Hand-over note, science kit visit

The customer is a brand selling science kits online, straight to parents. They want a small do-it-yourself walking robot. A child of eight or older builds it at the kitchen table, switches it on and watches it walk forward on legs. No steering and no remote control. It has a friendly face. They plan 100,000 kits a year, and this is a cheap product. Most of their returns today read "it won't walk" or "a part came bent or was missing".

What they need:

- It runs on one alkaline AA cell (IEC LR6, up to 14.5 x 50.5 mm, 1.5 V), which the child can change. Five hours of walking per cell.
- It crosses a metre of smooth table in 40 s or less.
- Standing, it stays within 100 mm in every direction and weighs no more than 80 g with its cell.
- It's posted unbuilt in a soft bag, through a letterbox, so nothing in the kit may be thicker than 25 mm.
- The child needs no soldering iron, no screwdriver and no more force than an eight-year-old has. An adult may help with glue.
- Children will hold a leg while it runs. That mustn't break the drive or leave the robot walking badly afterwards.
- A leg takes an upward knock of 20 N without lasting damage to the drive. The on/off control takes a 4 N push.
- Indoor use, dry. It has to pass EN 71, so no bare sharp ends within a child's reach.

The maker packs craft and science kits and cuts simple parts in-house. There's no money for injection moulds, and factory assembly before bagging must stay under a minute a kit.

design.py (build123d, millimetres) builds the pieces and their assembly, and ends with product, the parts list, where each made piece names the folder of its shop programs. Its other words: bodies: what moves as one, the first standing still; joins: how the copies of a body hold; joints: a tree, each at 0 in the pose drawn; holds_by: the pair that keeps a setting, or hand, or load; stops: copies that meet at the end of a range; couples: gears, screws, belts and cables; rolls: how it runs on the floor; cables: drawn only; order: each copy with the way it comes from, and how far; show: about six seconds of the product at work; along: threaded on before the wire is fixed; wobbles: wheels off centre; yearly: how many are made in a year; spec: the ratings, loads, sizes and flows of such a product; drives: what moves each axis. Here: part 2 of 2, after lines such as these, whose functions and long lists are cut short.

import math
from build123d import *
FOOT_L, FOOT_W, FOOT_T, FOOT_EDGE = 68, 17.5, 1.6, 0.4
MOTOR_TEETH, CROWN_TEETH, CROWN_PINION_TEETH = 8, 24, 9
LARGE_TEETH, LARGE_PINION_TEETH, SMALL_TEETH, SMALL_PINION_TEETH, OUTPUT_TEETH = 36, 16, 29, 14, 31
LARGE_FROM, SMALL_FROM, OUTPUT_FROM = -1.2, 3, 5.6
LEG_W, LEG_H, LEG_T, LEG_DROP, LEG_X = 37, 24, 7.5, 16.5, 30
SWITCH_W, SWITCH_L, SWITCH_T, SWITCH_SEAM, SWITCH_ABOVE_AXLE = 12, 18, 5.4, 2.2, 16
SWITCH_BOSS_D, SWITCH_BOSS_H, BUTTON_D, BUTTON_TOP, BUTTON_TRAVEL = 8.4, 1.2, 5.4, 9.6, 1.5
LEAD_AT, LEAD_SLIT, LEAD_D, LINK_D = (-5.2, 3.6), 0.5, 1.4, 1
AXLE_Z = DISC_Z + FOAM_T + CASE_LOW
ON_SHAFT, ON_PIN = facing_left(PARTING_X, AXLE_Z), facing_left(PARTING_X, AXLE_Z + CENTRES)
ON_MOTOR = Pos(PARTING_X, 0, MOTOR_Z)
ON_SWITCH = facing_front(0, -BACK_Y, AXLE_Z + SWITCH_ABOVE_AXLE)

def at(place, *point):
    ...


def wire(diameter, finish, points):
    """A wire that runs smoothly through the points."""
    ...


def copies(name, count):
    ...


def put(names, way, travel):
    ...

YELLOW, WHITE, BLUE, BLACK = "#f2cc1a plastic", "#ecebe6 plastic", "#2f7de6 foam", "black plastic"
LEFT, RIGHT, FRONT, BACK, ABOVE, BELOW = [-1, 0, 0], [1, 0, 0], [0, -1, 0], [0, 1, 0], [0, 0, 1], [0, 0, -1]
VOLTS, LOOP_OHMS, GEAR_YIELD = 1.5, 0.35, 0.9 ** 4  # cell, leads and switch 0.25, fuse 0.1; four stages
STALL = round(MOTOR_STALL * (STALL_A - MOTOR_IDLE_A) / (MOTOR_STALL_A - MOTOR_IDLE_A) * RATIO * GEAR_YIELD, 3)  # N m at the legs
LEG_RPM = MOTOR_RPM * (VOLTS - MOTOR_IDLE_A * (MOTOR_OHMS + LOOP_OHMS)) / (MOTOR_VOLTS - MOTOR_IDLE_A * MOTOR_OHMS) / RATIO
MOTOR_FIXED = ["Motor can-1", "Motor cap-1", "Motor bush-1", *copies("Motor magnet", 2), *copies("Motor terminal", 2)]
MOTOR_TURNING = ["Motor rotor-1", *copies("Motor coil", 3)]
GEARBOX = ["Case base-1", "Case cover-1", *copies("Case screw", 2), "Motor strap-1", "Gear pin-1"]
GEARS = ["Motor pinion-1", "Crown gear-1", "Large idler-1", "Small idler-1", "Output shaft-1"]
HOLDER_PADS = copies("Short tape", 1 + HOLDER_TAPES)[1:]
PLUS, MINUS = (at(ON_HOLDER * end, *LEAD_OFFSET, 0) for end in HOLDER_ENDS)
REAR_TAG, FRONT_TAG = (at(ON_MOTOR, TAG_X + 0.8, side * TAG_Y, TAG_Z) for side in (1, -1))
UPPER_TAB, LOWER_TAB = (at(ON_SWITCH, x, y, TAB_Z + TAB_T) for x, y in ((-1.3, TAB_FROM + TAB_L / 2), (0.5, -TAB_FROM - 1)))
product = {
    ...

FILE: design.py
    "joins": [
        ["Motor pinion-1", "Motor rotor-1", "press"],
        ["Gear pin-1", "Case base-1", "press"],
        ["Motor strap-1", "Case base-1", "snap"],  # its windows are pulled over the hooks
        ["Motor strap-1", "Case cover-1", "snap"],
        # Each side holds 0.05 N m or more, so that one caught leg stalls the motor and the legs stay in phase
        *[[f"Axle pin-{k}", "Output shaft-1", "press"] for k in (1, 2)],
        *[[f"Sleeve-{k}", f"Axle pin-{k}", "press"] for k in (1, 2)],  # sleeves and legs are stretched on
        *[[f"Leg-{k}", f"Sleeve-{k}", "press"] for k in (1, 2)],
        # Hot-melt glue bonds the disc to the case's whole underside and fills the hole round the lug
        *[["Disc-1", half, "glue"] for half in ("Case base-1", "Case cover-1")],
        # Tape and eyes bring their own adhesive
        *[[tape, other, "glue"] for tape in copies("Foot tape", 2) for other in ("Disc-1", "Foot-1", "Foot-2")],
        *[["Face tape-1", other, "glue"] for other in ("Motor can-1", "Face plate-1")],
        *[[eye, "Face plate-1", "glue"] for eye in copies("Eye back", 2)],
        *[["Short tape-1", other, "glue"] for other in ("Case base-1", "Case cover-1", "Switch body-1")],
        *[[tape, other, "glue"] for tape in HOLDER_PADS for other in ("Case base-1", "Case cover-1", "Holder tray-1")],
        ["Cell-1", "Holder tray-1", "snap"],
    ],
    "joints": [
        {"name": "legs", "type": "hinge", "on": "trunk", "moves": "legs", "at": [0, 0, AXLE_Z], "axis": RIGHT},
        {"name": "small idler", "type": "hinge", "on": "trunk", "moves": "small idler", "at": at(ON_PIN, 0, 0, SMALL_FROM), "axis": RIGHT},
        # The large idler runs on the output shaft, and only its back bears on the case
        {"name": "large idler", "type": "hinge", "on": "trunk", "moves": "large idler", "at": at(ON_SHAFT, 0, 0, 0), "axis": RIGHT},
        {"name": "crown gear", "type": "hinge", "on": "trunk", "moves": "crown gear", "at": at(ON_PIN, 0, 0, 0), "axis": RIGHT},
        {"name": "rotor", "type": "hinge", "on": "trunk", "moves": "rotor", "at": at(ON_MOTOR, 0, 0, 0), "axis": ABOVE},
        # The button isn't held down: the switch's own spring returns it, and its latch keeps the contact
        {"name": "button", "type": "slide", "on": "trunk", "moves": "button", "at": at(ON_SWITCH, 0, 0, SWITCH_T), "axis": BACK, "range": [0, BUTTON_TRAVEL], "holds_by": ["Switch body-1", "Switch button-1"]},
    ],
    "stops": [{"joint": "button", "at": end, "between": ["Switch button-1", "Switch body-1"]} for end in (0, BUTTON_TRAVEL)],
    # The train is listed from the legs back to the rotor; it is the rotor that drives
    "couples": [
        {"follows": "small idler", "drive": "legs", "ratio": -OUTPUT_TEETH / SMALL_PINION_TEETH, "between": ["Small idler-1", "Output shaft-1"]},
        {"follows": "large idler", "drive": "small idler", "ratio": -SMALL_TEETH / LARGE_PINION_TEETH, "between": ["Large idler-1", "Small idler-1"]},
        {"follows": "crown gear", "drive": "large idler", "ratio": -LARGE_TEETH / CROWN_PINION_TEETH, "between": ["Crown gear-1", "Large idler-1"]},
        {"follows": "rotor", "drive": "crown gear", "ratio": -CROWN_TEETH / MOTOR_TEETH, "between": ["Motor pinion-1", "Crown gear-1"]},
    ],
    "drives": [{"joint": "legs", "by": ["Motor can-1", "Motor rotor-1"], "rated": round(STALL / 3, 3), "peak": STALL, "speed": round(6 * LEG_RPM)}],
    # It walks, and stands on its feet without power. The legs touch the floor for only part of each turn and lift the
    # feet, so a turn carries it about 25 mm, much less than a wheel of their reach would roll
    "rolls": {"along": FRONT, "wheels": [["legs", "Leg-1"], ["legs", "Leg-2"]], "driven_by": "legs", "wobbles": True},
    # One rail: an alkaline AA cell, 1.5 V, 0.15 A unloaded and 0.84 A stalled. The kit has no driver or sensor.
    # Plus eyelet - red lead - motor - blue link - switch, which is also the stop button - black lead - minus spring.
    # The holder's resettable fuse sits in the red lead, which is drawn plain.
    # With the motor's two wires swapped it walks backward.
    # The bare ends are twisted through the eyes of motor and switch before the cell goes in
    "cables": [
        wire(LEAD_D, "#c0202c plastic", [PLUS, (6.2, 15.5, 70.9), (8.1, 14.8, 73.3), (10.9, 13.3, 74.1), (14.4, 11.1, 71.8), (17.5, 8.9, 62.4), (17.1, 8.6, 55.8), (13, 9.8, 53), (6.8, 11.2, 55), (1.1, 11.1, 57.9), (-4.9, 10.9, 61.2), (-6.8, 11.2, 68), (-5.8, 11, 73.1), (-3, 9.5, 75.2), (1.3, 7.2, 74.4), (6.1, 7.1, 70.8), REAR_TAG]),
        wire(LINK_D, "#2563d6 plastic", [FRONT_TAG, (13.6, -6, 70), (15.6, -6, 75.2), (13.6, -6, 81.2), (8.2, -6, 86.1), (1.5, -6, 87.8), (-5, -6, 85.5), (-10.6, -6, 79.8), (-13.3, -6.5, 72.5), (-13.3, -7.5, 66.2), (-11.3, -9, 60.2), (-7.7, -10.2, 55.5), (-4.9, -13.4, 52.1), UPPER_TAB]),
        wire(LEAD_D, BLACK, [MINUS, (-4.6, 15.5, 13.6), (-7, 14.1, 9.5), (-13.9, 2.1, 10.3), (-12.3, -9, 9.4), (-7.7, -13.4, 8.8), (0.3, -15.5, 8.6), (7.1, -17.8, 8.6), (9.7, -23.2, 6.5), (6.4, -27, 5), (0.9, -26.7, 6.4), (-2.8, -22, 10.1), (-4.2, -19, 14.5), (-3.3, -17, 18.6), LOWER_TAB]),
    ],
    "order": [
        # At the factory: a press seats the pins on the floors of the shaft's holes with about 310 N, and a jig pushes on
        # the sleeves. The kit holds the gear motor with both fitted, so that a child neither presses a pin nor pulls one out.
        {"put": GEARBOX + GEARS + MOTOR_FIXED + MOTOR_TURNING},
        put(["Axle pin-1"], LEFT, 12),
        put(["Axle pin-2"], RIGHT, 12),
        put(["Sleeve-1"], LEFT, 20),
        put(["Sleeve-2"], RIGHT, 20),
        # By the builder's hands; both legs lie with their flats on the table, which sets them in phase
        put(["Leg-1"], LEFT, 15),
        put(["Leg-2"], RIGHT, 15),
        put(["Disc-1"], BELOW, 15),
        {"group": "face", "steps": [
            {"put": ["Face plate-1"]},
            *[put([f"Eye back-{k}", f"Eye pupil-{k}", f"Eye dome-{k}"], FRONT, 10) for k in (1, 2)],
            put(["Face tape-1"], BACK, 10),
        ]},
        put(["@face"], FRONT, 20),
        put(["Short tape-1"], FRONT, 20),
        put(["Switch body-1", "Switch button-1", *copies("Switch tab", 2)], FRONT, 20),
        *[put([pad], BACK, 20) for pad in HOLDER_PADS],
        put(["Holder tray-1", *copies("Holder eyelet", 2), "Holder spring-1"], BACK, 20),
        put(copies("Foot tape", 2), BELOW, 10),
        put(copies("Foot", 2), BELOW, 10),
        put(["Cell-1"], BACK, 25),
    ],
    "show": [
        {"move": {"button": BUTTON_TRAVEL}, "seconds": 0.4},
        {"move": {"button": 0}, "seconds": 0.3},
        {"move": {"legs": 1080}, "seconds": 4.6, "steady": True},
        {"move": {"button": BUTTON_TRAVEL}, "seconds": 0.4},
        {"move": {"button": 0}, "seconds": 0.3},
    ],
    "spec": {
        "grams": 67,
        "size": [75.5, FOOT_L, 72.5],
        "volts": VOLTS,
        "watts": 0.5,
        "run_hours": 5,
        "loads": [
            {"joint": "legs", "newton_metres": STALL},
            {"joint": "button", "newtons": 4},
            {"on": "Axle pin-1", "newtons": 20, "way": ABOVE, "at": [-LEG_X, 0, AXLE_Z]},  # a knock that crushes the foam leg
        ],
    },
}
